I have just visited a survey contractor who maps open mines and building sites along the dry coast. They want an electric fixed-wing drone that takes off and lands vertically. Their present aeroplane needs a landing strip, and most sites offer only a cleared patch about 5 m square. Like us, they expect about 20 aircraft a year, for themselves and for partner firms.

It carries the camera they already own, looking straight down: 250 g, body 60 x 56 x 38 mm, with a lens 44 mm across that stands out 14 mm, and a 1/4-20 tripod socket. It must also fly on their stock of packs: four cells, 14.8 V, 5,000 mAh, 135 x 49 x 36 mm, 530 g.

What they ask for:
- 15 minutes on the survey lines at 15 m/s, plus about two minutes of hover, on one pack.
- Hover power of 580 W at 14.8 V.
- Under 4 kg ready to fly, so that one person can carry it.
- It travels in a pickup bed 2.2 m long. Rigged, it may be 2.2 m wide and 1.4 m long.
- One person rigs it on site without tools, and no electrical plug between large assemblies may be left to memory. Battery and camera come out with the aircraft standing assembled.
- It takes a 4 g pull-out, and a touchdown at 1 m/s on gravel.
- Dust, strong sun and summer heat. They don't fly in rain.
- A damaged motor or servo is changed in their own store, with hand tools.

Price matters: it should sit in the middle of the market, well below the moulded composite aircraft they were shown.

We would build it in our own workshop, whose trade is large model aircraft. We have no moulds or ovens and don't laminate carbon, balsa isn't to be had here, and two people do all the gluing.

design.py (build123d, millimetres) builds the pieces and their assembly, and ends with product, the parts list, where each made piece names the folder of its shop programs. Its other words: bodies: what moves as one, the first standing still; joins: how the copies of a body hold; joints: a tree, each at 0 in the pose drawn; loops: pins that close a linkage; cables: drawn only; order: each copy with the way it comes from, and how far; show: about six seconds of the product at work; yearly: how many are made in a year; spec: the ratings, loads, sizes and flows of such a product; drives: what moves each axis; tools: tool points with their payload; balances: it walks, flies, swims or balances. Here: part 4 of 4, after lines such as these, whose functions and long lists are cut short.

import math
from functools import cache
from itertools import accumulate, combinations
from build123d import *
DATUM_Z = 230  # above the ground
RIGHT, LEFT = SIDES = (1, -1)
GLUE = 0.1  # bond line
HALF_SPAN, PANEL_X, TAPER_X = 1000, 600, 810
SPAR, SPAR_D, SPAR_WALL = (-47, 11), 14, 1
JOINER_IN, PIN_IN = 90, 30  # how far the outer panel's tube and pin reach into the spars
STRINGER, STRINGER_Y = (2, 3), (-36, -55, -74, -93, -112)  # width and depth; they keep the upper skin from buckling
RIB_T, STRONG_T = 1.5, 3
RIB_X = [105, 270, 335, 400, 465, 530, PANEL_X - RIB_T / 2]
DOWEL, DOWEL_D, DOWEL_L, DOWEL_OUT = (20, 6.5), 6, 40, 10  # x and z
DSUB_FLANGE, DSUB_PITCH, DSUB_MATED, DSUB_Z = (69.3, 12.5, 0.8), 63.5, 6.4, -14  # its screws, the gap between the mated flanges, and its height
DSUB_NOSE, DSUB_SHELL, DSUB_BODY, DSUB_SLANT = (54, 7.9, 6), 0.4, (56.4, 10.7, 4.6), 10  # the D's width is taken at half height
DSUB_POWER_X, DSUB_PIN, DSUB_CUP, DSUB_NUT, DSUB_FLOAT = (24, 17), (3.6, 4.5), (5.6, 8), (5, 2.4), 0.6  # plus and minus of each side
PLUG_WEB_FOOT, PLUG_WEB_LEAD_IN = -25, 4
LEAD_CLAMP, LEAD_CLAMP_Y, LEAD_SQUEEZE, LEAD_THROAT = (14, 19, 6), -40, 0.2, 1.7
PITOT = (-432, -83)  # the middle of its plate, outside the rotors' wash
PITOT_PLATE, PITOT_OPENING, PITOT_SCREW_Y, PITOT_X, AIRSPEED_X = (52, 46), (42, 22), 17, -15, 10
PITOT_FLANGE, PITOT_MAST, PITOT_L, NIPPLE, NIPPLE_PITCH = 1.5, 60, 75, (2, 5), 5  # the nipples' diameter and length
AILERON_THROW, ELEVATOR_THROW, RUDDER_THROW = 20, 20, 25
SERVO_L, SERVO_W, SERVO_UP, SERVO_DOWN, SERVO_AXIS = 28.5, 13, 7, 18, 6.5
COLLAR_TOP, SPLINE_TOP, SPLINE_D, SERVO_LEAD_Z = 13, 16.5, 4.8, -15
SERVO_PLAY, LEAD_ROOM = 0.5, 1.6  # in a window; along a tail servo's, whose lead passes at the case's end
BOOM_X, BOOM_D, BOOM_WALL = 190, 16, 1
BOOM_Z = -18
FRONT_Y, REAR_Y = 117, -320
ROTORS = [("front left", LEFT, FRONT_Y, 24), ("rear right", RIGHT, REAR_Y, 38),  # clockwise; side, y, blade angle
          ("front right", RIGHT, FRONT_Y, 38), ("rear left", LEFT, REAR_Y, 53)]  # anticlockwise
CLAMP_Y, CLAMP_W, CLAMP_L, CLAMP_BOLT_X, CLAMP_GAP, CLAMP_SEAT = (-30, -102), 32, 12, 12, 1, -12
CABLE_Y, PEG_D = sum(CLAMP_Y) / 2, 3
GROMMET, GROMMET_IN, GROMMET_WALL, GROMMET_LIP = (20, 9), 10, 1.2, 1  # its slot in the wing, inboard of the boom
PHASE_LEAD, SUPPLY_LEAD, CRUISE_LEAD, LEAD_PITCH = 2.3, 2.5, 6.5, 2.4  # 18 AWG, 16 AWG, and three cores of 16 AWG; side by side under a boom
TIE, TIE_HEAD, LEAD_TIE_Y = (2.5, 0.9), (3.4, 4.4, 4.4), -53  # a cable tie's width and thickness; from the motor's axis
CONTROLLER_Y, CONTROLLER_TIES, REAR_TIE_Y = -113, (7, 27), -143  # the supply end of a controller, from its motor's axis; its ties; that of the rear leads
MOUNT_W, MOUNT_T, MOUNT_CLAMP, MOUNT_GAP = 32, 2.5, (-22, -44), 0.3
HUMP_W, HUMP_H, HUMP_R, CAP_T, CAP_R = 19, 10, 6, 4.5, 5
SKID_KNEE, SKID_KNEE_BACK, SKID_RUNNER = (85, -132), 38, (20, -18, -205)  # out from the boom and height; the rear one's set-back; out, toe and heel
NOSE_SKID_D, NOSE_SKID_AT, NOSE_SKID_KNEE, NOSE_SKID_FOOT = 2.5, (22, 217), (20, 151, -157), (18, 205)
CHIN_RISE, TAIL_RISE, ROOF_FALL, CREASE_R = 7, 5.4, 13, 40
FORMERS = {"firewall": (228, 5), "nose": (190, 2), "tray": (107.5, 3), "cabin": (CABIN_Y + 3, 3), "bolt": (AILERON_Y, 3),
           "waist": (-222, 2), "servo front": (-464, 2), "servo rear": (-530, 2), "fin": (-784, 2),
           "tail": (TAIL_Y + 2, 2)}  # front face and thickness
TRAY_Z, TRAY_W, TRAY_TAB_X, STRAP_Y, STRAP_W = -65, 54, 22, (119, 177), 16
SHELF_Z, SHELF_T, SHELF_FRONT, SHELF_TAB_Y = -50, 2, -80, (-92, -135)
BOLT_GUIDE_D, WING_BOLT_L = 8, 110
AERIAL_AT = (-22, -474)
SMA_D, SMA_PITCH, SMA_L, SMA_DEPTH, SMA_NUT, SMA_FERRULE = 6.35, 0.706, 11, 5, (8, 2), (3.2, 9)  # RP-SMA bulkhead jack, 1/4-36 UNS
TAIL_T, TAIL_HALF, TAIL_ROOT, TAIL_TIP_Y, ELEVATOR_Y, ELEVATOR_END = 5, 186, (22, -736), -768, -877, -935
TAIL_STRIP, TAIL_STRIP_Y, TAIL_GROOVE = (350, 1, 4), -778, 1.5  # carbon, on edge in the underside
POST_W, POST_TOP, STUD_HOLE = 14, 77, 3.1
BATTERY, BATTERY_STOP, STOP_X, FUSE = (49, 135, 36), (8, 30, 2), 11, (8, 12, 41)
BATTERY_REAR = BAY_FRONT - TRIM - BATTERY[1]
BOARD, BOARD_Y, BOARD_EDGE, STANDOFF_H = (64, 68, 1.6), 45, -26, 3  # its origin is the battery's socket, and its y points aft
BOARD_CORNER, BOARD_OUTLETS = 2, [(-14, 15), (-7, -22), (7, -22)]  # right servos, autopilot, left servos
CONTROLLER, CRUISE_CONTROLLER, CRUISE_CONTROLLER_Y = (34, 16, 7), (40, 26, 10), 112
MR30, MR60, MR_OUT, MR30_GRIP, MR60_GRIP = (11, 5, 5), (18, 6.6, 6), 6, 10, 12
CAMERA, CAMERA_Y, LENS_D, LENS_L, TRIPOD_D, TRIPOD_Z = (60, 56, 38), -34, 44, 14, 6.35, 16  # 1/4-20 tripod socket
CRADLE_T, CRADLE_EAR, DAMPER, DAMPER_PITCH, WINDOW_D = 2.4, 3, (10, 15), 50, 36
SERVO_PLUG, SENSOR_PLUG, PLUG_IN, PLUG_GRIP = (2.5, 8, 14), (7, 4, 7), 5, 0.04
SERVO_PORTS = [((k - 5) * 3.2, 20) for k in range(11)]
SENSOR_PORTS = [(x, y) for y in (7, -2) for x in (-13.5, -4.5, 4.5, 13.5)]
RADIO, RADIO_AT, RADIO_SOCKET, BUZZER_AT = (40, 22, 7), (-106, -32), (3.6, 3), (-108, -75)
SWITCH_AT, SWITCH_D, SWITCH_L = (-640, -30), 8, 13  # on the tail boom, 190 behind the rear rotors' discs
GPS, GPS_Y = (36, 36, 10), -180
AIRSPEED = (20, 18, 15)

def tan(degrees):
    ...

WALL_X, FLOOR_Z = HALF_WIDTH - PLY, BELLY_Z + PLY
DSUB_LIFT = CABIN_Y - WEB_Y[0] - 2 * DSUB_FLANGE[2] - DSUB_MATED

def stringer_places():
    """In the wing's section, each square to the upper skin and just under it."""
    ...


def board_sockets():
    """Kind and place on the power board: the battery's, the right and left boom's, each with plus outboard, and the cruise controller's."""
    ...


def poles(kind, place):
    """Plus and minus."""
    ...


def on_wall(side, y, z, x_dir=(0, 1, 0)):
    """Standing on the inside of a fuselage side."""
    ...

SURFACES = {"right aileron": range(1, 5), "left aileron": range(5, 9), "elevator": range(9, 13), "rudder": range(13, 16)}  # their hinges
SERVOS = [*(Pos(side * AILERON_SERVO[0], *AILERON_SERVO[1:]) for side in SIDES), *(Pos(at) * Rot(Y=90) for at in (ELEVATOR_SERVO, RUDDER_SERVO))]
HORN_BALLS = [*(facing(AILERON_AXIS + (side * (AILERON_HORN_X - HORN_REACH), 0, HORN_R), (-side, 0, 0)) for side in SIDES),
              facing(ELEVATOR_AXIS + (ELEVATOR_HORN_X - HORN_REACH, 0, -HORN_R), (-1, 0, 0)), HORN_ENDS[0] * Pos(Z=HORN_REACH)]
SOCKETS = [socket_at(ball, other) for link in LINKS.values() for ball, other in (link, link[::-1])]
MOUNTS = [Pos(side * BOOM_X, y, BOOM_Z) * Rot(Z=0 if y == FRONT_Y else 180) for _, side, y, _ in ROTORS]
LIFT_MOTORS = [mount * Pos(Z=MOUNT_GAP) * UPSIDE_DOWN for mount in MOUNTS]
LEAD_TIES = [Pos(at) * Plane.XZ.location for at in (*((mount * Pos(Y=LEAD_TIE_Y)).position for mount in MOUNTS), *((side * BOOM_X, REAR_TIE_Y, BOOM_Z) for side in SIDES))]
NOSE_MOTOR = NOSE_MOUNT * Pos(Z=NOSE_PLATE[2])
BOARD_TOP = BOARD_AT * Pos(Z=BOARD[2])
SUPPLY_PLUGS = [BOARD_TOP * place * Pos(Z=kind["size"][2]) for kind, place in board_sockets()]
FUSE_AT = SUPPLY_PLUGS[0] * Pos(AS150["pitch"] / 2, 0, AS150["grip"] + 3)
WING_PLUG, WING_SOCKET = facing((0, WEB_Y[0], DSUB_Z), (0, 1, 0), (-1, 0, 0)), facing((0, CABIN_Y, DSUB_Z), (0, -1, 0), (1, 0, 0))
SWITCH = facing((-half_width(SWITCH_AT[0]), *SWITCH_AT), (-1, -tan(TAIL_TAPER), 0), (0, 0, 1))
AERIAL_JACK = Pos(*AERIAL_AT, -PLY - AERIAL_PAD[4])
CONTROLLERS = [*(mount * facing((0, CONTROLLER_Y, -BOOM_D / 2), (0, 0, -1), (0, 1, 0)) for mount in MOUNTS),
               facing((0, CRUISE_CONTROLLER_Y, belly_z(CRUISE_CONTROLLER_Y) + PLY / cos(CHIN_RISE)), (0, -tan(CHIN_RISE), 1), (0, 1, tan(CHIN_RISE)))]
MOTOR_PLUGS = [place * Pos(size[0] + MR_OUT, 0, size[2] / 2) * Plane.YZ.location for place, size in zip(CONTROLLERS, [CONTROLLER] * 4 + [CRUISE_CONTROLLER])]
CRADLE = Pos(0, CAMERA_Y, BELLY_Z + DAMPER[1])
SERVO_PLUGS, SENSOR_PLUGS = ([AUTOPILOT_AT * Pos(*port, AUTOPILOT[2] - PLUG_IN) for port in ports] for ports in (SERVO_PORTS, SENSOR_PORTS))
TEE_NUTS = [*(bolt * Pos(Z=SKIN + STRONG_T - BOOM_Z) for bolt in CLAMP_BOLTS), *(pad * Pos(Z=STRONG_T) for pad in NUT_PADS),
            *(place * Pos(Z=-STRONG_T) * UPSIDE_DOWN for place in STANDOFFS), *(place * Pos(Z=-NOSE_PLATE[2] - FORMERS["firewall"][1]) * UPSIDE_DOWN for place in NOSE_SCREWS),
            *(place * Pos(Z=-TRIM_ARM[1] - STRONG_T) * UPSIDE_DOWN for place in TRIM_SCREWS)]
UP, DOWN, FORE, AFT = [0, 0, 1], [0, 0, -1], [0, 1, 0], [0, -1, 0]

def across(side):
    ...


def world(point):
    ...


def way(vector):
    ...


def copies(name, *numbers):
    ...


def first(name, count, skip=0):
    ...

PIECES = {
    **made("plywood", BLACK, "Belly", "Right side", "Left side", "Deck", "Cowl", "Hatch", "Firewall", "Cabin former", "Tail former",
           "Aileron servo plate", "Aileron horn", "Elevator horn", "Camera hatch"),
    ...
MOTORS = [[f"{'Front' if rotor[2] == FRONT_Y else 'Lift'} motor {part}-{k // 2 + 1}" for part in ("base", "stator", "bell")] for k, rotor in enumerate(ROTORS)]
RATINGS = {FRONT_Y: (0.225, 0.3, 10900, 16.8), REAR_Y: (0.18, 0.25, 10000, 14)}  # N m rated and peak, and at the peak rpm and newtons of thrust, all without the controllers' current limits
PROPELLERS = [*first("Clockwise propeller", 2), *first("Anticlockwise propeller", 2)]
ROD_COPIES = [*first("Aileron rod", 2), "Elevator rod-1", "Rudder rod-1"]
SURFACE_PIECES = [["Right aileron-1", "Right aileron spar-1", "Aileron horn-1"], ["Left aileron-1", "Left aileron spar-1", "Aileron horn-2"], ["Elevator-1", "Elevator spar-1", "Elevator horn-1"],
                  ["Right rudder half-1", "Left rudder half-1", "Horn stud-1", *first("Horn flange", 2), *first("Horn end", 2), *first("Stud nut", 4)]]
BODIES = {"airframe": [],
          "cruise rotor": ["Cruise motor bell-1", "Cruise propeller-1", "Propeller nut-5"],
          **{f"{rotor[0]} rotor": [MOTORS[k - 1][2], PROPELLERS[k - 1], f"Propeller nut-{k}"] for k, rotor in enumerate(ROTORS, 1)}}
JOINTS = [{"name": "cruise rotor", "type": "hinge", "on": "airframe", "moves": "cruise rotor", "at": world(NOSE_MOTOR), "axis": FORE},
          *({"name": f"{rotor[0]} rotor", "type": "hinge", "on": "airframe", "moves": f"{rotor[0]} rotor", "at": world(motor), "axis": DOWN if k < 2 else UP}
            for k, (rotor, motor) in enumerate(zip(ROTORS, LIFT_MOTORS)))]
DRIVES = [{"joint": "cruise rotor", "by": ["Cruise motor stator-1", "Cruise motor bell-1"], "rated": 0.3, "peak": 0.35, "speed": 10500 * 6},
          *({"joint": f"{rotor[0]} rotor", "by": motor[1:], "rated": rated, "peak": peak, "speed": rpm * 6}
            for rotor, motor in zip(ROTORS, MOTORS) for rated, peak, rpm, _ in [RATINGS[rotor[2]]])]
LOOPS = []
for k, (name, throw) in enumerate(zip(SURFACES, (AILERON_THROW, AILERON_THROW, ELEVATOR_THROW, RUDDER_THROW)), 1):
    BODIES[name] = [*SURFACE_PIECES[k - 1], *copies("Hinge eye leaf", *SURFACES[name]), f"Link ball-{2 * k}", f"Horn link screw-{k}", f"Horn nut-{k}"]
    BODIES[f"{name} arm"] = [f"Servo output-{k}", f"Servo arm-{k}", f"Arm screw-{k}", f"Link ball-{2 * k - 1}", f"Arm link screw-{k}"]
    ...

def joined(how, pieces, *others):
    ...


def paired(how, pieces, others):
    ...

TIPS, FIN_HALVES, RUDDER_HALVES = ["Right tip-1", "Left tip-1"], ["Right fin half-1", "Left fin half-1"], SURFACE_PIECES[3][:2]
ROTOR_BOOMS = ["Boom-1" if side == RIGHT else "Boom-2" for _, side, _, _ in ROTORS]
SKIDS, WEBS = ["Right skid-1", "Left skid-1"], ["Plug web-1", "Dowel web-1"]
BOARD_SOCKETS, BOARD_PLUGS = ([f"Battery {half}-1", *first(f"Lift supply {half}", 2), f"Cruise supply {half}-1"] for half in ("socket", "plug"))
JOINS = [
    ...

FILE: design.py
    *(join for k in (1, 2) for join in [
        *joined("glue", f"Boom plate-{k}", *first("Boom rib", 2, 2 * k - 2)),
        *joined("glue", first("Outer rib", 4, 4 * k - 4), *(f"{name}-{k}" for name in ("Outer spar", "Outer leading edge", "Outer lower skin", "Outer upper skin"))),
        *joined("glue", [f"Outer leading edge-{k}", f"Trailing edge-{k}"], f"Outer lower skin-{k}", f"Outer upper skin-{k}"),
        *joined("glue", f"Panel pin-{k}", *first("Outer rib", 2, 4 * k - 4), "Rear spar-1"),
        *joined("glue", TIPS[k - 1], f"Outer rib-{4 * k}", f"Outer lower skin-{k}"),
        [f"Outer spar-{k}", "Main spar-1", "glue"], [f"Outer rib-{4 * k - 3}", f"Rib-{len(RIB_X) * k}", "glue"]]),

    *joined("glue", ["Tailplane-1", "Rudder servo plate-1"], "Deck-1"), *joined("glue", ["Tail spar-1", "Tail strip-1", "Rudder servo plate-1"], "Tailplane-1"),
    ["Rudder servo plate-1", "Right fin half-1", "glue"],
    *joined("glue", FIN_HALVES, "Tailplane-1", "Fin former-1"), [*FIN_HALVES, "glue"], [*RUDDER_HALVES, "glue"], *joined("glue", "Horn stud-1", *RUDDER_HALVES),
    *paired("glue", first("Horn flange", 2), RUDDER_HALVES),
    *([*pair, "glue"] for pieces in SURFACE_PIECES[:3] for pair in combinations(pieces, 2)),
    *joined("glue", first("Hinge pin leaf", 8), "Upper skin-1"), *joined("glue", first("Hinge pin leaf", 4, 8), "Tailplane-1", "Tail spar-1"),
    *joined("glue", first("Hinge pin leaf", 3, 12), *FIN_HALVES), *joined("glue", first("Hinge eye leaf", 3, 12), *RUDDER_HALVES),
    *(join for k in range(3) for join in joined("glue", first("Hinge eye leaf", 4, 4 * k), *SURFACE_PIECES[k][:2])),
    *paired("press", first("Servo arm", 4), first("Servo output", 4)),
    *paired("glue", first("Tee nut M3", len(TEE_NUTS)), [*copies("Boom plate", 1, 1, 1, 1, 2, 2, 2, 2), *first("Nut pad", 2), *copies("Board bearer", 1, 1, 2, 2), *["Firewall-1"] * 4, *["Battery tray-1"] * 2]),
    *joined("glue", first("Tee nut M5", 2), "Bolt plate-1"),
    *paired("glue", first("Tee nut M2", 10), [*["Aileron servo plate-1"] * 4, *["Elevator servo tray-1"] * 2, *["Rudder servo plate-1"] * 2, *["Pitot frame-1"] * 2]),

    *paired("snap", first("Boom grommet", 2), first("Boom plate", 2)), *paired("tie", first("Lead tie", len(LEAD_TIES)), [*ROTOR_BOOMS, *first("Boom", 2)]),
    *(join for k, boom in enumerate(ROTOR_BOOMS, 1) for join in joined("tie", first("Controller tie", 2, 2 * k - 2), boom, f"Speed controller-{k}")),
    *paired("clamp", first("Motor mount", 4), ROTOR_BOOMS), *paired("clamp", first("Mount cap", 4), ROTOR_BOOMS),
    *paired("press", first("Mount pin", 4), first("Motor mount", 4)),
    *(join for k in (1, 2) for join in [*joined("clamp", first("Boom cap", 2, 2 * k - 2), f"Boom-{k}"), *joined("glue", first("Boom cap", 2, 2 * k - 2), SKIDS[k - 1])]),

    *joined("tie", first("Battery strap", 2), "Battery-1", "Battery tray-1"),
    *joined("solder", BOARD_SOCKETS, "Power board-1"), *paired("press", BOARD_PLUGS, BOARD_SOCKETS),
    *joined("glue", ["Receiver-1", "Buzzer-1"], "Right side-1"), ["Telemetry radio-1", "Left side-1", "glue"], *joined("glue", "Aerial pad-1", "Deck-1", "Front servo former-1"),
    *paired("press", first("Motor plug", 4), first("Speed controller", 4)), ["Cruise motor plug-1", "Cruise controller-1", "press"],
    *joined("glue", "Autopilot pad-1", "Avionics shelf-1", "Autopilot-1"), ["Satellite receiver-1", "Deck-1", "glue"],
    *joined("press", [*first("Servo plug", len(SERVO_PORTS)), *first("Sensor plug", len(SENSOR_PORTS))], "Autopilot-1"),
    *joined("glue", first("Camera damper", 4), "Camera hatch-1", "Camera cradle-1"), ["Camera window-1", "Camera hatch-1", "glue"],
]


def put(pieces, source=None, travel=30, **more):
    step = {"put": [pieces] if isinstance(pieces, str) else list(pieces), **more}
    return {**step, "from": source, "travel": travel} if source else step


def group(name, *steps):
    return {"group": name, "steps": list(steps)}


def servo_steps(k, source):
    """Each servo goes into the finished airframe, and comes out of it the same way: a tail servo at its window's aft end, with its lead ahead of the case."""
    output = way(SERVOS[k - 1].z_axis.direction)
    path = [[0, GLUE / 2 - LEAD_ROOM / 2, 0]] * (k > 2) + [[50 * v for v in source]]
    return [put([f"Servo case-{k}", f"Servo output-{k}"], path=path), put(first("Servo screw", 2, 2 * k - 2), source, 25),
            put(f"Servo arm-{k}", output, 15), put(f"Arm screw-{k}", output, 10)]


def end_steps(k):
    """A rod gets its lock nuts and ball links."""
    return [put(pieces, way(-SOCKETS[n - 1].x_axis.direction), 15) for n in (2 * k - 1, 2 * k) for pieces in (f"Rod nut-{n}", [f"Link socket-{n}", f"Link ball-{n}"])]


def ball_steps(k):
    """Its balls are screwed to arm and horn."""
    pin = HORN_BALLS[k - 1].z_axis.direction
    return [put(f"Arm link screw-{k}", way(SERVOS[k - 1].z_axis.direction), 14), put(f"Horn link screw-{k}", way(pin), 14), put(f"Horn nut-{k}", way(-pin), 8)]


def link_steps(k, source):
    return [group(f"link {k}", put(ROD_COPIES[k - 1]), *end_steps(k)), put(f"@link {k}", path=source), *ball_steps(k)]


def surface_steps(k, name, source, travel):
    """The body is glued to its spar, and both to the hinges."""
    body, spar, _ = SURFACE_PIECES[k - 1]
    return [*hinge_steps(name, UP), group(name, put(spar), put(body, AFT)), put(f"@{name}", source, travel)]


def hinge_steps(name, source):
    return [put([f"Hinge pin leaf-{k}", f"Hinge eye leaf-{k}"], source, 20) for k in SURFACES[name]]


def outer_panel_steps(k, side):
    return [group(f"outer panel {k}", put(f"Outer spar-{k}"), put(first("Outer rib", 4, 4 * k - 4), across(side), 230), put(f"Panel pin-{k}", across(-side), 90),
                  put(f"Outer leading edge-{k}", FORE), put(f"Trailing edge-{k}", AFT), put(f"Outer lower skin-{k}", DOWN), put(f"Outer upper skin-{k}", UP), put(TIPS[k - 1], UP)),
            put(f"@outer panel {k}", across(side), JOINER_IN + 20)]


def boom_steps(k):
    steps = []
    for n, boom in enumerate(ROTOR_BOOMS, 1):
        if boom == f"Boom-{k}":
            steps += [put(f"Motor mount-{n}", UP), put(f"Mount cap-{n}", DOWN), put(first("Mount screw", 4, 4 * n - 4), UP, 15), put(f"Mount pin-{n}", UP, 10),
                      put(MOTORS[n - 1], DOWN), put(first("Lift motor screw", 4, 4 * n - 4), UP, 15),
                      put(f"Speed controller-{n}", DOWN), put(first("Controller tie", 2, 2 * n - 2), in_place="wound"),
                      put(f"Motor plug-{n}", path=[[0, MR_OUT * MOUNTS[n - 1].y_axis.direction.Y, 0], [0, 0, -20]]), put(f"Lead tie-{n}", in_place="wound")]
    return [group(f"boom {k}", put(f"Boom-{k}"), *steps), put(first("Boom saddle", 2, 2 * k - 2), DOWN), put(f"@boom {k}", DOWN, 40), put(f"Lead tie-{k + 4}", in_place="wound"),
            put(first("Boom cap", 2, 2 * k - 2), DOWN), put(first("Clamp screw", 4, 4 * k - 4), DOWN, 40), put(SKIDS[k - 1], DOWN)]


WING_STEPS = [  # the wing plug's leads are laid through ribs and grommets, with a draw cord beside them, before the upper skin closes them in
    group("bolt plate", put("Bolt plate-1"), put(first("Tee nut M5", 2), UP, 15)),
    *(group(f"boom plate {k}", put(f"Boom plate-{k}"), put(first("Tee nut M3", 4, 4 * k - 4), UP, 10)) for k in (1, 2)),
    group("servo plate", put("Aileron servo plate-1"), put(first("Tee nut M2", 4), UP, 10)),
    group("pitot frame", put("Pitot frame-1"), put(first("Tee nut M2", 2, 8), UP, 10)),
    group("pitot", put("Pitot plate-1"), put("Airspeed sensor-1", UP), put("Pitot tube-1", DOWN)),
    group("wing", put("Main spar-1"), put("Root rib-2", across(LEFT), PANEL_X), put(WEBS, across(RIGHT), 10), put("@servo plate", across(RIGHT), 10),
          put("Root rib-1", across(RIGHT), PANEL_X),
          *(put([*first("Boom rib", 2, 2 * k), *first("Rib", len(RIB_X), len(RIB_X) * k)], across(side), PANEL_X) for k, side in enumerate(SIDES)),
          put("Rear spar-1", across(RIGHT), 2 * PANEL_X + 20), put("@bolt plate", DOWN), put("@boom plate 1", DOWN), put("@boom plate 2", DOWN),
          put("Leading edge-1", FORE), put("Hinge spar-1", AFT), put(first("Wing dowel", 2), FORE, 45),
          put("Lower skin-1", DOWN, 35), put("@pitot frame", UP), put(first("Boom grommet", 2), DOWN, 10),
          put("Wing plug-1", FORE, 25), put(first("Connector screw", 2), AFT, 10), put(first("Lead clamp", 2), DOWN),
          *(put(copies("Stringer", k, k + len(STRINGER_Y)), way(Vector(0, *list(place.y_axis.direction)[:2])), 10) for k, place in enumerate(stringer_places(), 1)),
          put("Upper skin-1", UP, 40),
          *outer_panel_steps(1, RIGHT), *outer_panel_steps(2, LEFT),
          *surface_steps(1, "right aileron", DOWN, 30), *surface_steps(2, "left aileron", DOWN, 30), put(first("Aileron horn", 2), UP),
          *servo_steps(1, DOWN), *servo_steps(2, DOWN), *link_steps(1, [[0, 0, 30]]), *link_steps(2, [[0, 0, 30]]),
          put("@pitot", DOWN), put(first("Pitot screw", 2), DOWN, 15), *boom_steps(1), *boom_steps(2))]
FUSELAGE_STEPS = [
    group("belly", put("Belly-1"), put(first("Nut pad", 2), UP), put(first("Tee nut M3", 2, 8), UP, 10)),
    *(group(f"bearer {k}", put(f"Board bearer-{k}"), put(first("Tee nut M3", 2, 8 + 2 * k), DOWN, 10)) for k in (1, 2)),
    group("nose frame", put("Firewall-1"), put(first("Tee nut M3", 4, 14), AFT, 10), put("Battery tray-1", AFT), put(first("Tee nut M3", 2, 18), DOWN, 10), put(first("Battery stop", 2), UP, 40),
          put(first("Skid block", 2), DOWN), put("Nose former-1", DOWN, 80), put("Tray former-1", AFT)),
    group("catch frame", put("Cabin former-1"), put("Magnet pad-1", FORE, 10), put("Hatch magnet-1", UP, 10)),
    group("cabin frame", put("Bolt former-1"), put(["Avionics shelf-1", "Wing saddle-1"], FORE), put(first("Bolt guide", 2), DOWN, 60)),
    group("servo frame", put("Elevator servo tray-1"), put(first("Tee nut M2", 2, 4), across(LEFT), 10), put("Front servo former-1", FORE), put("Rear servo former-1", AFT)),
    group("right side", put("Right side-1"), put(["Wing rail-1", *first("Hatch ledge", 2), "Receiver-1", "Buzzer-1"], across(LEFT))),
    put("Left side-1"), put(["Wing rail-2", *first("Hatch ledge", 2, 2), "Telemetry radio-1"], across(RIGHT)),
    put("Safety switch-1", way(SWITCH.z_axis.direction), 20), put("Switch nut-1", way(-SWITCH.z_axis.direction), 15),
    *(put(f"@{name}", across(RIGHT), 60) for name in ("nose frame", "catch frame", "cabin frame", "servo frame", "bearer 1", "bearer 2")),
    put(["Waist former-1", "Fin former-1", "Tail former-1"], across(RIGHT), 60),
    put("@right side", across(RIGHT), 60), put(first("Tail longeron", 2), UP, 100), put([*first("Tail longeron", 2, 2), *first("Keel longeron", 2)], DOWN), put("@belly", DOWN, 60)]
TAIL_STEPS = [  # the leads of tail servos, safety switch and aerial are laid through the formers before the deck closes them in
    group("deck", put("Deck-1"), put("Aerial pad-1", DOWN), put("Aerial jack-1", DOWN), put("Aerial nut-1", UP, 15)), put("@deck", UP, POST_TOP + 20),
    group("tailplane", put("Tailplane-1"), put("Tail strip-1", DOWN), put("Tail spar-1", AFT)), put("@tailplane", UP, POST_TOP + 20),
    group("rudder plate", put("Rudder servo plate-1"), put(first("Tee nut M2", 2, 6), across(LEFT), 10)), put("@rudder plate", UP, 40),
    *surface_steps(3, "elevator", AFT, 70), put("Rod guide-1", across(RIGHT)),
    group("fin", put("Left fin half-1"), *hinge_steps("rudder", across(RIGHT)), put("Left rudder half-1", across(LEFT)), put(["Right fin half-1", "Right rudder half-1"], across(RIGHT)),
          put("Horn stud-1", across(RIGHT), 50),
          *(put(name, across(side), 20) for k, side in enumerate(SIDES, 1) for name in (f"Horn flange-{k}", *copies("Stud nut", k, k + 2), f"Horn end-{k}"))),
    put("@fin", UP, POST_TOP + 20),
    *servo_steps(3, across(RIGHT)), put("Elevator rod-1", way(SOCKETS[4].x_axis.direction), 140), *end_steps(3), put("Elevator horn-1", DOWN), *ball_steps(3),
    *servo_steps(4, across(RIGHT)), *link_steps(4, [[30, 0, 0]])]
FINAL_STEPS = [  # through the hatches and the wing's opening of the closed fuselage
    put("Nose skid-1", DOWN),
    group("cruise motor", put("Cruise motor plate-1"), put([f"Cruise motor {part}-1" for part in ("base", "stator", "bell")], FORE), put(first("Cruise motor screw", 4), AFT, 10)),
    put("@cruise motor", FORE, 60), put(first("Firewall screw", 4), FORE, 50),
    put("Cruise controller-1", path=[[0, 0, 7], [0, -56, 0], [0, 0, 120]]), put("Cruise motor plug-1", path=[[0, 7, 7 * tan(CHIN_RISE)], [0, 0, 12], [0, -20, 0], [0, 0, 90]]),
    group("board", put("Power board-1"), put(BOARD_SOCKETS, UP, 15)),
    put(first("Standoff", 4), UP, 120), put("@board", path=[[0, 0, 6], [0, 30, 0], [0, 0, 120]]), put(first("Board screw", 4), UP, 120),
    put("Wing socket-1", path=[[0, -15, 0], [0, 0, 40]]), put(first("Connector screw", 2, 2), FORE, 10), put(BOARD_PLUGS[1:], path=[[0, 0, 20], [0, 30, 0], [0, 0, 90]]),
    put("Trim stop-1", path=[[0, 0, 10], [0, -20, 0], [0, 0, 80]]), put(first("Trim washer", 2), UP, 80), put(first("Trim screw", 2), UP, 80),
    put("Satellite receiver-1", path=[[0, 0, -12], [0, 100, 0], [0, 0, 40]]),
    put("Autopilot pad-1", path=[[0, 0, 3], [0, 55, 0], [0, 0, 70]]), put("Autopilot-1", path=[[0, 0, 3], [0, 55, 0], [0, 0, 70]]),
    put([*first("Servo plug", len(SERVO_PORTS)), *first("Sensor plug", len(SENSOR_PORTS))], UP, 60),
    put("@wing", path=[[0, -DOWEL_OUT - 2, 0], [0, 0, 2 * DATUM_Z]]), put(first("Wing bolt", 2), DOWN, WING_BOLT_L + 2),
    group("camera", put("Camera hatch-1"), put(["Camera window-1", *first("Camera damper", 4)], UP), put("Camera cradle-1", UP), put("Camera-1", UP, 50), put("Camera screw-1", AFT, 15)),
    put("@camera", DOWN, 65), put(first("Camera hatch screw", 2), DOWN, 10),
    put("Battery-1", UP, 90), put(first("Battery strap", 2), in_place="wound"), put(["Battery plug-1", "Battery fuse-1"], UP, 100),
    group("hatch", put("Hatch-1"), put(["Hatch splice-1", "Hatch spine-1"], DOWN), put("Cowl-1", UP), put(["Hatch tongue-1", "Hatch magnet-2"], DOWN, 10),
          put("Hatch band-1", UP, 40), put("Band screw-1", UP, 15), put("Band nut-1", DOWN, 10)),
    put("@hatch", path=[[0, -11, 11 * tan(ROOF_FALL)], [0, 0, 50]]),
    put("Aerial-1", UP, 15), put(PROPELLERS, DOWN), put(first("Propeller nut", 4), DOWN, 15), put("Cruise propeller-1", FORE, 40), put("Propeller nut-5", FORE, 25)]


def lead(d, finish, *corners):
    """A cable from corner to corner, each bent to over three of its diameters."""
    points = [corner.position if isinstance(corner, Location) else Vector(corner) for corner in corners]
    legs = [(b - a).normalized() for a, b in zip(points, points[1:])]
    through = [(points[0], legs[0])]
    for corner, into, out in zip(points[1:], legs, legs[1:]):
        reach = 3.1 * d * tan(into.get_angle(out) / 2)
        through += [(corner - into * reach, into), (corner + out * reach, out)]
    return {"d": d, "finish": finish, "through": [["airframe", world(point), way(heading)] for point, heading in [*through, (points[-1], legs[-1])]]}


def signal(finish, plug, z, *corners):
    """A flat lead that comes down on to one of the autopilot's plugs from the height z."""
    top = plug.position + (0, 0, (SERVO_PLUG if plug in SERVO_PLUGS else SENSOR_PLUG)[2])
    return lead(1.2, finish, *corners, (top.X, top.Y, z), top)


def past_camera(side, lane, z):
    """Through the cabin former, along the wall, and up in front of the avionics shelf."""
    x, y = side * (WALL_X - 8), SHELF_FRONT + 2 + 1.6 * lane
    return [(x, FORMERS["cabin"][0] + 3, z), (x, y, z), (x, y, -12 - 1.4 * lane)]


def plug_poles(k):
    """Where plus and minus leave a supply plug."""
    kind = board_sockets()[k][0]
    return poles(kind, SUPPLY_PLUGS[k] * Pos(Z=kind["grip"]))


def phase_leads(k):
    """Out of the motor's base, round the mount's cap, under the tie and into the plug: all in the open, under the boom."""
    free, tied, plug = -HUMP_H - 3.2, -BOOM_D / 2 - SUPPLY_LEAD / 2, -BOOM_D / 2 - CONTROLLER[2] / 2
    end = CONTROLLER_Y + CONTROLLER[0] + MR_OUT + MR30_GRIP
    corners = [(-10, -1.2), (MOUNT_CLAMP[0] + 4, -1.2), (MOUNT_CLAMP[0] + 1.4, free), (MOUNT_CLAMP[1] + 1, free), (LEAD_TIE_Y + 4, tied), (LEAD_TIE_Y - 3, tied), (end + 2, plug), (end, plug)]
    return [lead(PHASE_LEAD, "black rubber", *(MOUNTS[k] * Pos(n * LEAD_PITCH, y, z) for y, z in corners)) for n in (-1, 0, 1)]


def wing_contact(half, x, z=0, power=False):
    """The end of a solder cup of the wing's plug or socket."""
    back = (DSUB_LIFT if half is WING_SOCKET else 0) - DSUB_BODY[2] - DSUB_CUP[1] * power
    return (half * Pos(Z=back)).position + (x, 0, z)

def wing_signal(finish, x, z, port, level, *corners):
    """A lead of the wing to its contacts in the plug, and its fellow from the socket, back under the connector, to the autopilot."""
    start, over = wing_contact(WING_SOCKET, x, z), port in SENSOR_PLUGS
    low, rise = PLUG_WEB_FOOT - 5 + 1.5 * over, SHELF_FRONT - 3.5 + 12 * over
    return [lead(1.2, finish, *corners, (x, LEAD_CLAMP_Y - 10, DSUB_Z + z), wing_contact(WING_PLUG, x, z)),
            signal(finish, port, level, start, start + (0, 6, 0), (x, start.Y + 6, low), (port.position.X, rise, low), (port.position.X, rise, level))]


def lift_leads(k):
    """Plus, signal and minus of a lift controller: along the boom, inboard of its clamp, up through the grommet, through the ribs and down to the wing's plug."""
    _, side, y, _ = ROTORS[k]
    out, z, high = 1 if y == FRONT_Y else -1, BOOM_Z - BOOM_D / 2 - SUPPLY_LEAD / 2, 10
    at = lambda inboard, ahead, height: (side * (BOOM_X - inboard), CABLE_Y + out * ahead, height)
    clamp, up = CLAMP_Y[0] - CABLE_Y + CLAMP_L / 2, out * SUPPLY_LEAD / 2

    def route(n, x):
        """n: -1, 0 or 1, from outboard to inboard under the boom. It comes down in the wing's root at x."""
        lane, rise = CLAMP_W / 2 + 4.4 + n * LEAD_PITCH, 4.1 - 2.1 * n
        return [at(n * LEAD_PITCH, abs(y - CABLE_Y) + CONTROLLER_Y, z), at(n * LEAD_PITCH, clamp + 22 + n, z), at(lane, clamp + 4 + n, z), at(lane, clamp - CLAMP_L - 5 - 3.5 * n, z),
                at(GROMMET_IN, rise, BOOM_Z + 3), at(GROMMET_IN, rise, high), at(BOOM_X - x, rise, high), at(BOOM_X - x, rise, DSUB_Z + up)]

    port = SERVO_PLUGS[{(LEFT, -1): 0, (LEFT, 1): 1, (RIGHT, 1): 9, (RIGHT, -1): 10}[side, out]]
    return [*(lead(SUPPLY_LEAD, "black rubber", *route(n, x), wing_contact(WING_PLUG, side * x, up, power=True)) for n, x in zip((-1, 1), DSUB_POWER_X)),
            *wing_signal("black plastic", side * (10 - out), up, port, -18, *route(0, DSUB_POWER_X[1] - 2.6))]


def socket_leads(k, side):
    """Plus and minus of one boom, from the power board up to the wing's socket; their bow lets the XT60 be drawn."""
    cups = [wing_contact(WING_SOCKET, side * x, power=True) for x in DSUB_POWER_X]
    return [lead(3.5, colour, pole, pole + (0, 0, 8), (cup.X, cup.Y + 12, DSUB_Z - 22), cup + (0, 12, 0), cup) for pole, cup, colour in zip(plug_poles(k), cups, ("red rubber", "black rubber"))]


def cruise_leads():
    plug = MOTOR_PLUGS[4] * Pos(Z=MR60_GRIP)
    inlet = lambda across_, back=0: CONTROLLERS[4] * Pos(-back, -across_, CRUISE_CONTROLLER[2] / 2)
    phases = lead(CRUISE_LEAD, "black rubber", NOSE_MOTOR * Pos(-14.5, 0, 3.5), (0, 218, -78), plug * Pos(Z=15), plug)
    supply = []
    for pole, colour in zip(plug_poles(3), ("red rubber", "black rubber")):  # down again beside the battery's socket, under the fingers that pull its plug
        x, y, low = math.copysign(21, pole.X), pole.Y + 12, pole.Z - 9.5
        supply.append(lead(3, colour, pole, pole + (0, 0, 9.5), (x, y, pole.Z + 9.5), (x, y, low), (x, 78, low), inlet(pole.X, 14), inlet(pole.X)))
    return [phases, *supply, signal("white plastic", SERVO_PLUGS[2], -14.8, inlet(-9), inlet(-9, 10), (-28, 84, -84), (-33, 60, -84), *past_camera(LEFT, 2, -84))]


def battery_leads():
    """They leave the pack's top rear corner in a loop, which lets it lie anywhere in its bay."""
    top, (plus, minus) = FUSE_AT * Pos(Z=FUSE[2]), plug_poles(0)
    crown, y = top.position.Z + 19, BOARD_Y + 37.5
    loop = lambda pole: [(pole.X, y, TRAY_Z + BATTERY[2]), (pole.X, y, crown), (pole.X, pole.Y, crown)]
    return [lead(6, "red rubber", *loop(plus), top), lead(6, "red rubber", FUSE_AT, plus), lead(6, "black rubber", *loop(minus), minus)]


def servo_root(k):
    return (SERVOS[k] * Pos(0, SERVO_AXIS, SERVO_LEAD_Z)).position


def servo_lead(k, port, z, *corners):
    return signal("orange plastic", SERVO_PLUGS[port], z, servo_root(k), *corners)


def tail_lead(k, port, lane, level):
    """Forward through the formers' upper windows, and low under the compass."""
    x, y, _ = (SERVOS[k] * Pos(0, SERVO_AXIS + 6, SERVO_LEAD_Z)).position
    return servo_lead(k, port, -17, (x, y, SERVOS[k].position.Z), (x, y, level), (lane, -400, level), (lane, -240, -40), (lane, -162, -40), (lane, -142, -17))


def board_lead(k, plug, lane, z):
    """From its socket sideways behind the pack, and aft along the wall."""
    outlet, level = (BOARD_TOP * Pos(BOARD_OUTLETS[k])).position, TRAY_Z - 16 + 2 * lane
    side = RIGHT if outlet.X > 0 else LEFT
    return signal("red plastic", plug, z, outlet, (outlet.X, outlet.Y, level), (side * (WALL_X - 8), outlet.Y, level), *past_camera(side, lane, level))


# Lift: ready to fly, with leads, glue and paint, the aircraft weighs 3.2 kg, and the front rotors carry 58% of it: 9.2 N each, and the rear ones 6.5.
#   A front motor holds 0.16 N m in hover and 0.2 in a climb at 2 m/s2, of its 0.225; a rear one 0.12 and 0.14, of its 0.18.
#   The controllers' limits, 25 A in front and 15 behind, hold full thrust to 1.61 times the weight, and 1.56 at the 14 V at which it lands.
# Rails:
#   14.8 V, 39 A in hover, 72 A in the transition, 116 A with every drive at its limit: battery (150 A), 150 A fuse, 8 AWG, AS150U (150 A), shunts on the power board,
#     five speed controllers. The AS150U is the isolator; the hatch over it lifts off by hand, and it is out whenever the wing goes on or off.
#   Each boom, 20 A in hover and 40 A at the controllers' limits: XT60 on the board, 12 AWG, two power contacts of the wing's connector, 16 AWG plus and minus to each of its two controllers.
#   5 V, 2 A: first regulator of the power board, with its voltage and current signals, to the autopilot, and from there to radios and sensors.
#   5 V, 3 A, twice: second and third regulator, each with a lead of its own to one of the autopilot's two servo rails; the two servos on a rail stall at 2.3 A.
# Each lift motor, in front 12 A in hover and limited to 25 A, behind 7 and 15: 18 AWG phases, MR30, its own 40 A controller under the boom; no brakes or encoders.
#   A motor's way of turning is set in its controller. To change one, cut the lead tie, draw the MR30 and take out four screws.
# Cruise motor, 28 A rated and 33 A peak: 16 AWG phases, MR60, a 50 A controller, 14 AWG plus and minus, XT60 on the board.
# The wing connector's 17 signal contacts: four controllers with a ground for each side (6), two aileron servos (6), the airspeed sensor (4), one spare.
#   Nothing else runs from wing to fuselage, so the autopilot's plugs are never drawn in the field.
# Left rail: controllers on ports 1 to 3, rudder 4, left aileron 5, supply 6. Right rail: right aileron 7, elevator 8, supply 9, controllers 10 and 11.
# Sensor ports: airspeed, power, camera trigger, receiver; telemetry, safety switch, satellite receiver, buzzer. RG178 runs from the telemetry radio to its aerial.
# The safety switch, and the transmitter's stop switch through the receiver, cut the signals of all five controllers.
# The pack has no cut-off, which would drop the aircraft: the autopilot limits the current and lands at 14 V, and the pack is charged outside, on a balancing charger.
# The cruise motor's three phases are drawn as one cable, and so are the two to six cores of each signal lead, with plus and minus
# Each servo and the safety switch plug into an extension lead, whose socket draws out through their opening and isn't drawn
CABLES = [
    *battery_leads(), *socket_leads(1, RIGHT), *socket_leads(2, LEFT),
    *(cable for k in range(len(ROTORS)) for cable in [*phase_leads(k), *lift_leads(k)]), *cruise_leads(),
    *(cable for k, side in enumerate(SIDES) for cable in wing_signal("orange plastic", side * 3.2, 0, SERVO_PLUGS[6 - 2 * k], -18, servo_root(k), servo_root(k) + (0, 4, 0))),
    tail_lead(2, 7, 8, -28), tail_lead(3, 3, -6, -20),
    board_lead(0, SERVO_PLUGS[8], 3, -16.2), board_lead(1, SENSOR_PLUGS[1], 4, -12), board_lead(2, SERVO_PLUGS[5], 3, -16.2),
    *wing_signal("grey plastic", -6.2, -3, SENSOR_PLUGS[0], -13, (PITOT[0] + AIRSPEED_X + AIRSPEED[0] / 2, -78, 6), (-17, -78, 6), (-17, -78, -11), (-10, -70, -11)),
    lead(1.8, "brown plastic", AERIAL_JACK * Pos(Z=-SMA_NUT[1] - SMA_FERRULE[1]), (*AERIAL_AT, -22), (AERIAL_AT[0], -400, -22), (-31, -200, RADIO_AT[1]), (-31, -148, RADIO_AT[1]),
         *(on_wall(LEFT, *RADIO_AT) * Pos(-RADIO[0] / 2 - RADIO_SOCKET[1] - back, 0, RADIO[2] / 2) for back in (6, 0))),
    signal("grey plastic", SENSOR_PLUGS[2], -16.5, *(CRADLE * Pos(0, y, CRADLE_T + CAMERA[2] + up) for y, up in ((-20, 0), (-20, 5), (26, 5), (26, 14), (-24, 14))), (0, CAMERA_Y - 24, -16.5)),  # slack, to lower the camera
    *(signal("grey plastic", SENSOR_PLUGS[port], -14, *((side * (WALL_X - RADIO[2] / 2), RADIO_AT[0] - 10, z) for z in (RADIO_AT[1] + RADIO[1] / 2, -14))) for side, port in ((RIGHT, 3), (LEFT, 4))),
    signal("grey plastic", SENSOR_PLUGS[5], -19, *(SWITCH * Pos(Z=-SWITCH_L - more) for more in (0, 5)), (-10, -400, SWITCH_AT[1]), (-10, -240, -40), (-10, -162, -40), (-10, -142, -19)),
    signal("grey plastic", SENSOR_PLUGS[7], -19, (WALL_X - 7, *BUZZER_AT), (24.5, *BUZZER_AT), (24.5, BUZZER_AT[0], -19)),
    signal("grey plastic", SENSOR_PLUGS[6], -20, (0, GPS_Y + GPS[1] / 2, -8), (0, GPS_Y + GPS[1] / 2 + 4, -8), (3, -148, -20)),
    *(lead(3, "clear", *(Pos(PITOT) * Pos(x, side * NIPPLE_PITCH / 2, z) for x, z in (
        (PITOT_X, NIPPLE[1] - RIB_T), (PITOT_X, AIRSPEED[2] - 2), (AIRSPEED_X - AIRSPEED[0] / 2 - NIPPLE[1], AIRSPEED[2] - 2)))) for side in SIDES),  # from nipple's tip to nipple's tip
]

LIFT = [f"{rotor[0]} rotor" for rotor in ROTORS]
CRUISE_THRUST = 16  # newtons
product = {
    "name": "VTOL survey drone",
    "yearly": 20,
    "pieces": PIECES,
    "bodies": BODIES,
    "joins": JOINS,
    "joints": JOINTS,
    "loops": LOOPS,
    "drives": DRIVES,
    "tools": [{"on": "Camera cradle-1", "at": world(CRADLE), "payload_kg": 0.25}],  # the camera is this payload
    "balances": True,
    "cables": CABLES,
    "order": [*WING_STEPS, *FUSELAGE_STEPS, *TAIL_STEPS, *FINAL_STEPS],
    "show": [
        {"move": dict.fromkeys(LIFT, 1080), "seconds": 1.5, "steady": True},
        {"move": {**dict.fromkeys(LIFT, 1800), "cruise rotor": 720, "elevator": -ELEVATOR_THROW}, "seconds": 1, "steady": True},
        {"move": {"cruise rotor": 1620, "elevator": 0, "right aileron": -AILERON_THROW, "left aileron": AILERON_THROW, "rudder": RUDDER_THROW}, "seconds": 1, "steady": True},
        {"move": {"cruise rotor": 2700, "elevator": ELEVATOR_THROW, "right aileron": AILERON_THROW, "left aileron": -AILERON_THROW, "rudder": -RUDDER_THROW}, "seconds": 1.2, "steady": True},
        {"move": {**dict.fromkeys(LIFT, 2880), "cruise rotor": 3240, **dict.fromkeys(SURFACES, 0)}, "seconds": 1.5, "steady": True}],
    "spec": {"grams": 3200,
             "size": [2 * HALF_SPAN, 1270, None], "volts": 14.8, "watts": 580,  # in hover
             "loads": [*({"on": f"Motor mount-{k}", "newtons": RATINGS[rotor[2]][3], "way": UP, "at": world(motor)} for k, (rotor, motor) in enumerate(zip(ROTORS, LIFT_MOTORS), 1)),
                       {"on": "Firewall-1", "newtons": CRUISE_THRUST, "way": FORE, "at": world(NOSE_MOTOR)},
                       {"on": "Battery tray-1", "newtons": round(4 * 9.81 * 0.53), "way": DOWN, "at": world((0, BATTERY_REAR + BATTERY[1] / 2, TRAY_Z))},
                       {"on": "Main spar-1", "newtons": 55, "way": UP, "at": world((0.45 * HALF_SPAN, *SPAR))},
                       {"on": "Tailplane-1", "newtons": 8, "way": DOWN, "at": world((TAIL_HALF / 2, TAIL_STRIP_Y, TAIL_T))},  # the lift motors' peak, without the current limits, and full cruise thrust; battery, half wing and tail in a 4 g pull-out
                       *({"on": skid, "newtons": 110, "way": UP, "at": world((side * (BOOM_X + SKID_RUNNER[0]), sum(SKID_RUNNER[1:]) / 2, -DATUM_Z))} for skid, side in zip(SKIDS, SIDES)),
                       {"on": "Nose skid-1", "newtons": 50, "way": UP, "at": world((0, NOSE_SKID_FOOT[1], -DATUM_Z))},  # a landing at 1 m/s, twice the autopilot's sink
                       {"on": "Wing plug-1", "newtons": 60, "way": AFT, "at": world(WING_PLUG)},
                       {"on": "Battery socket-1", "newtons": 50, "way": DOWN, "at": world(SUPPLY_PLUGS[0])}]},  # plugging in
}
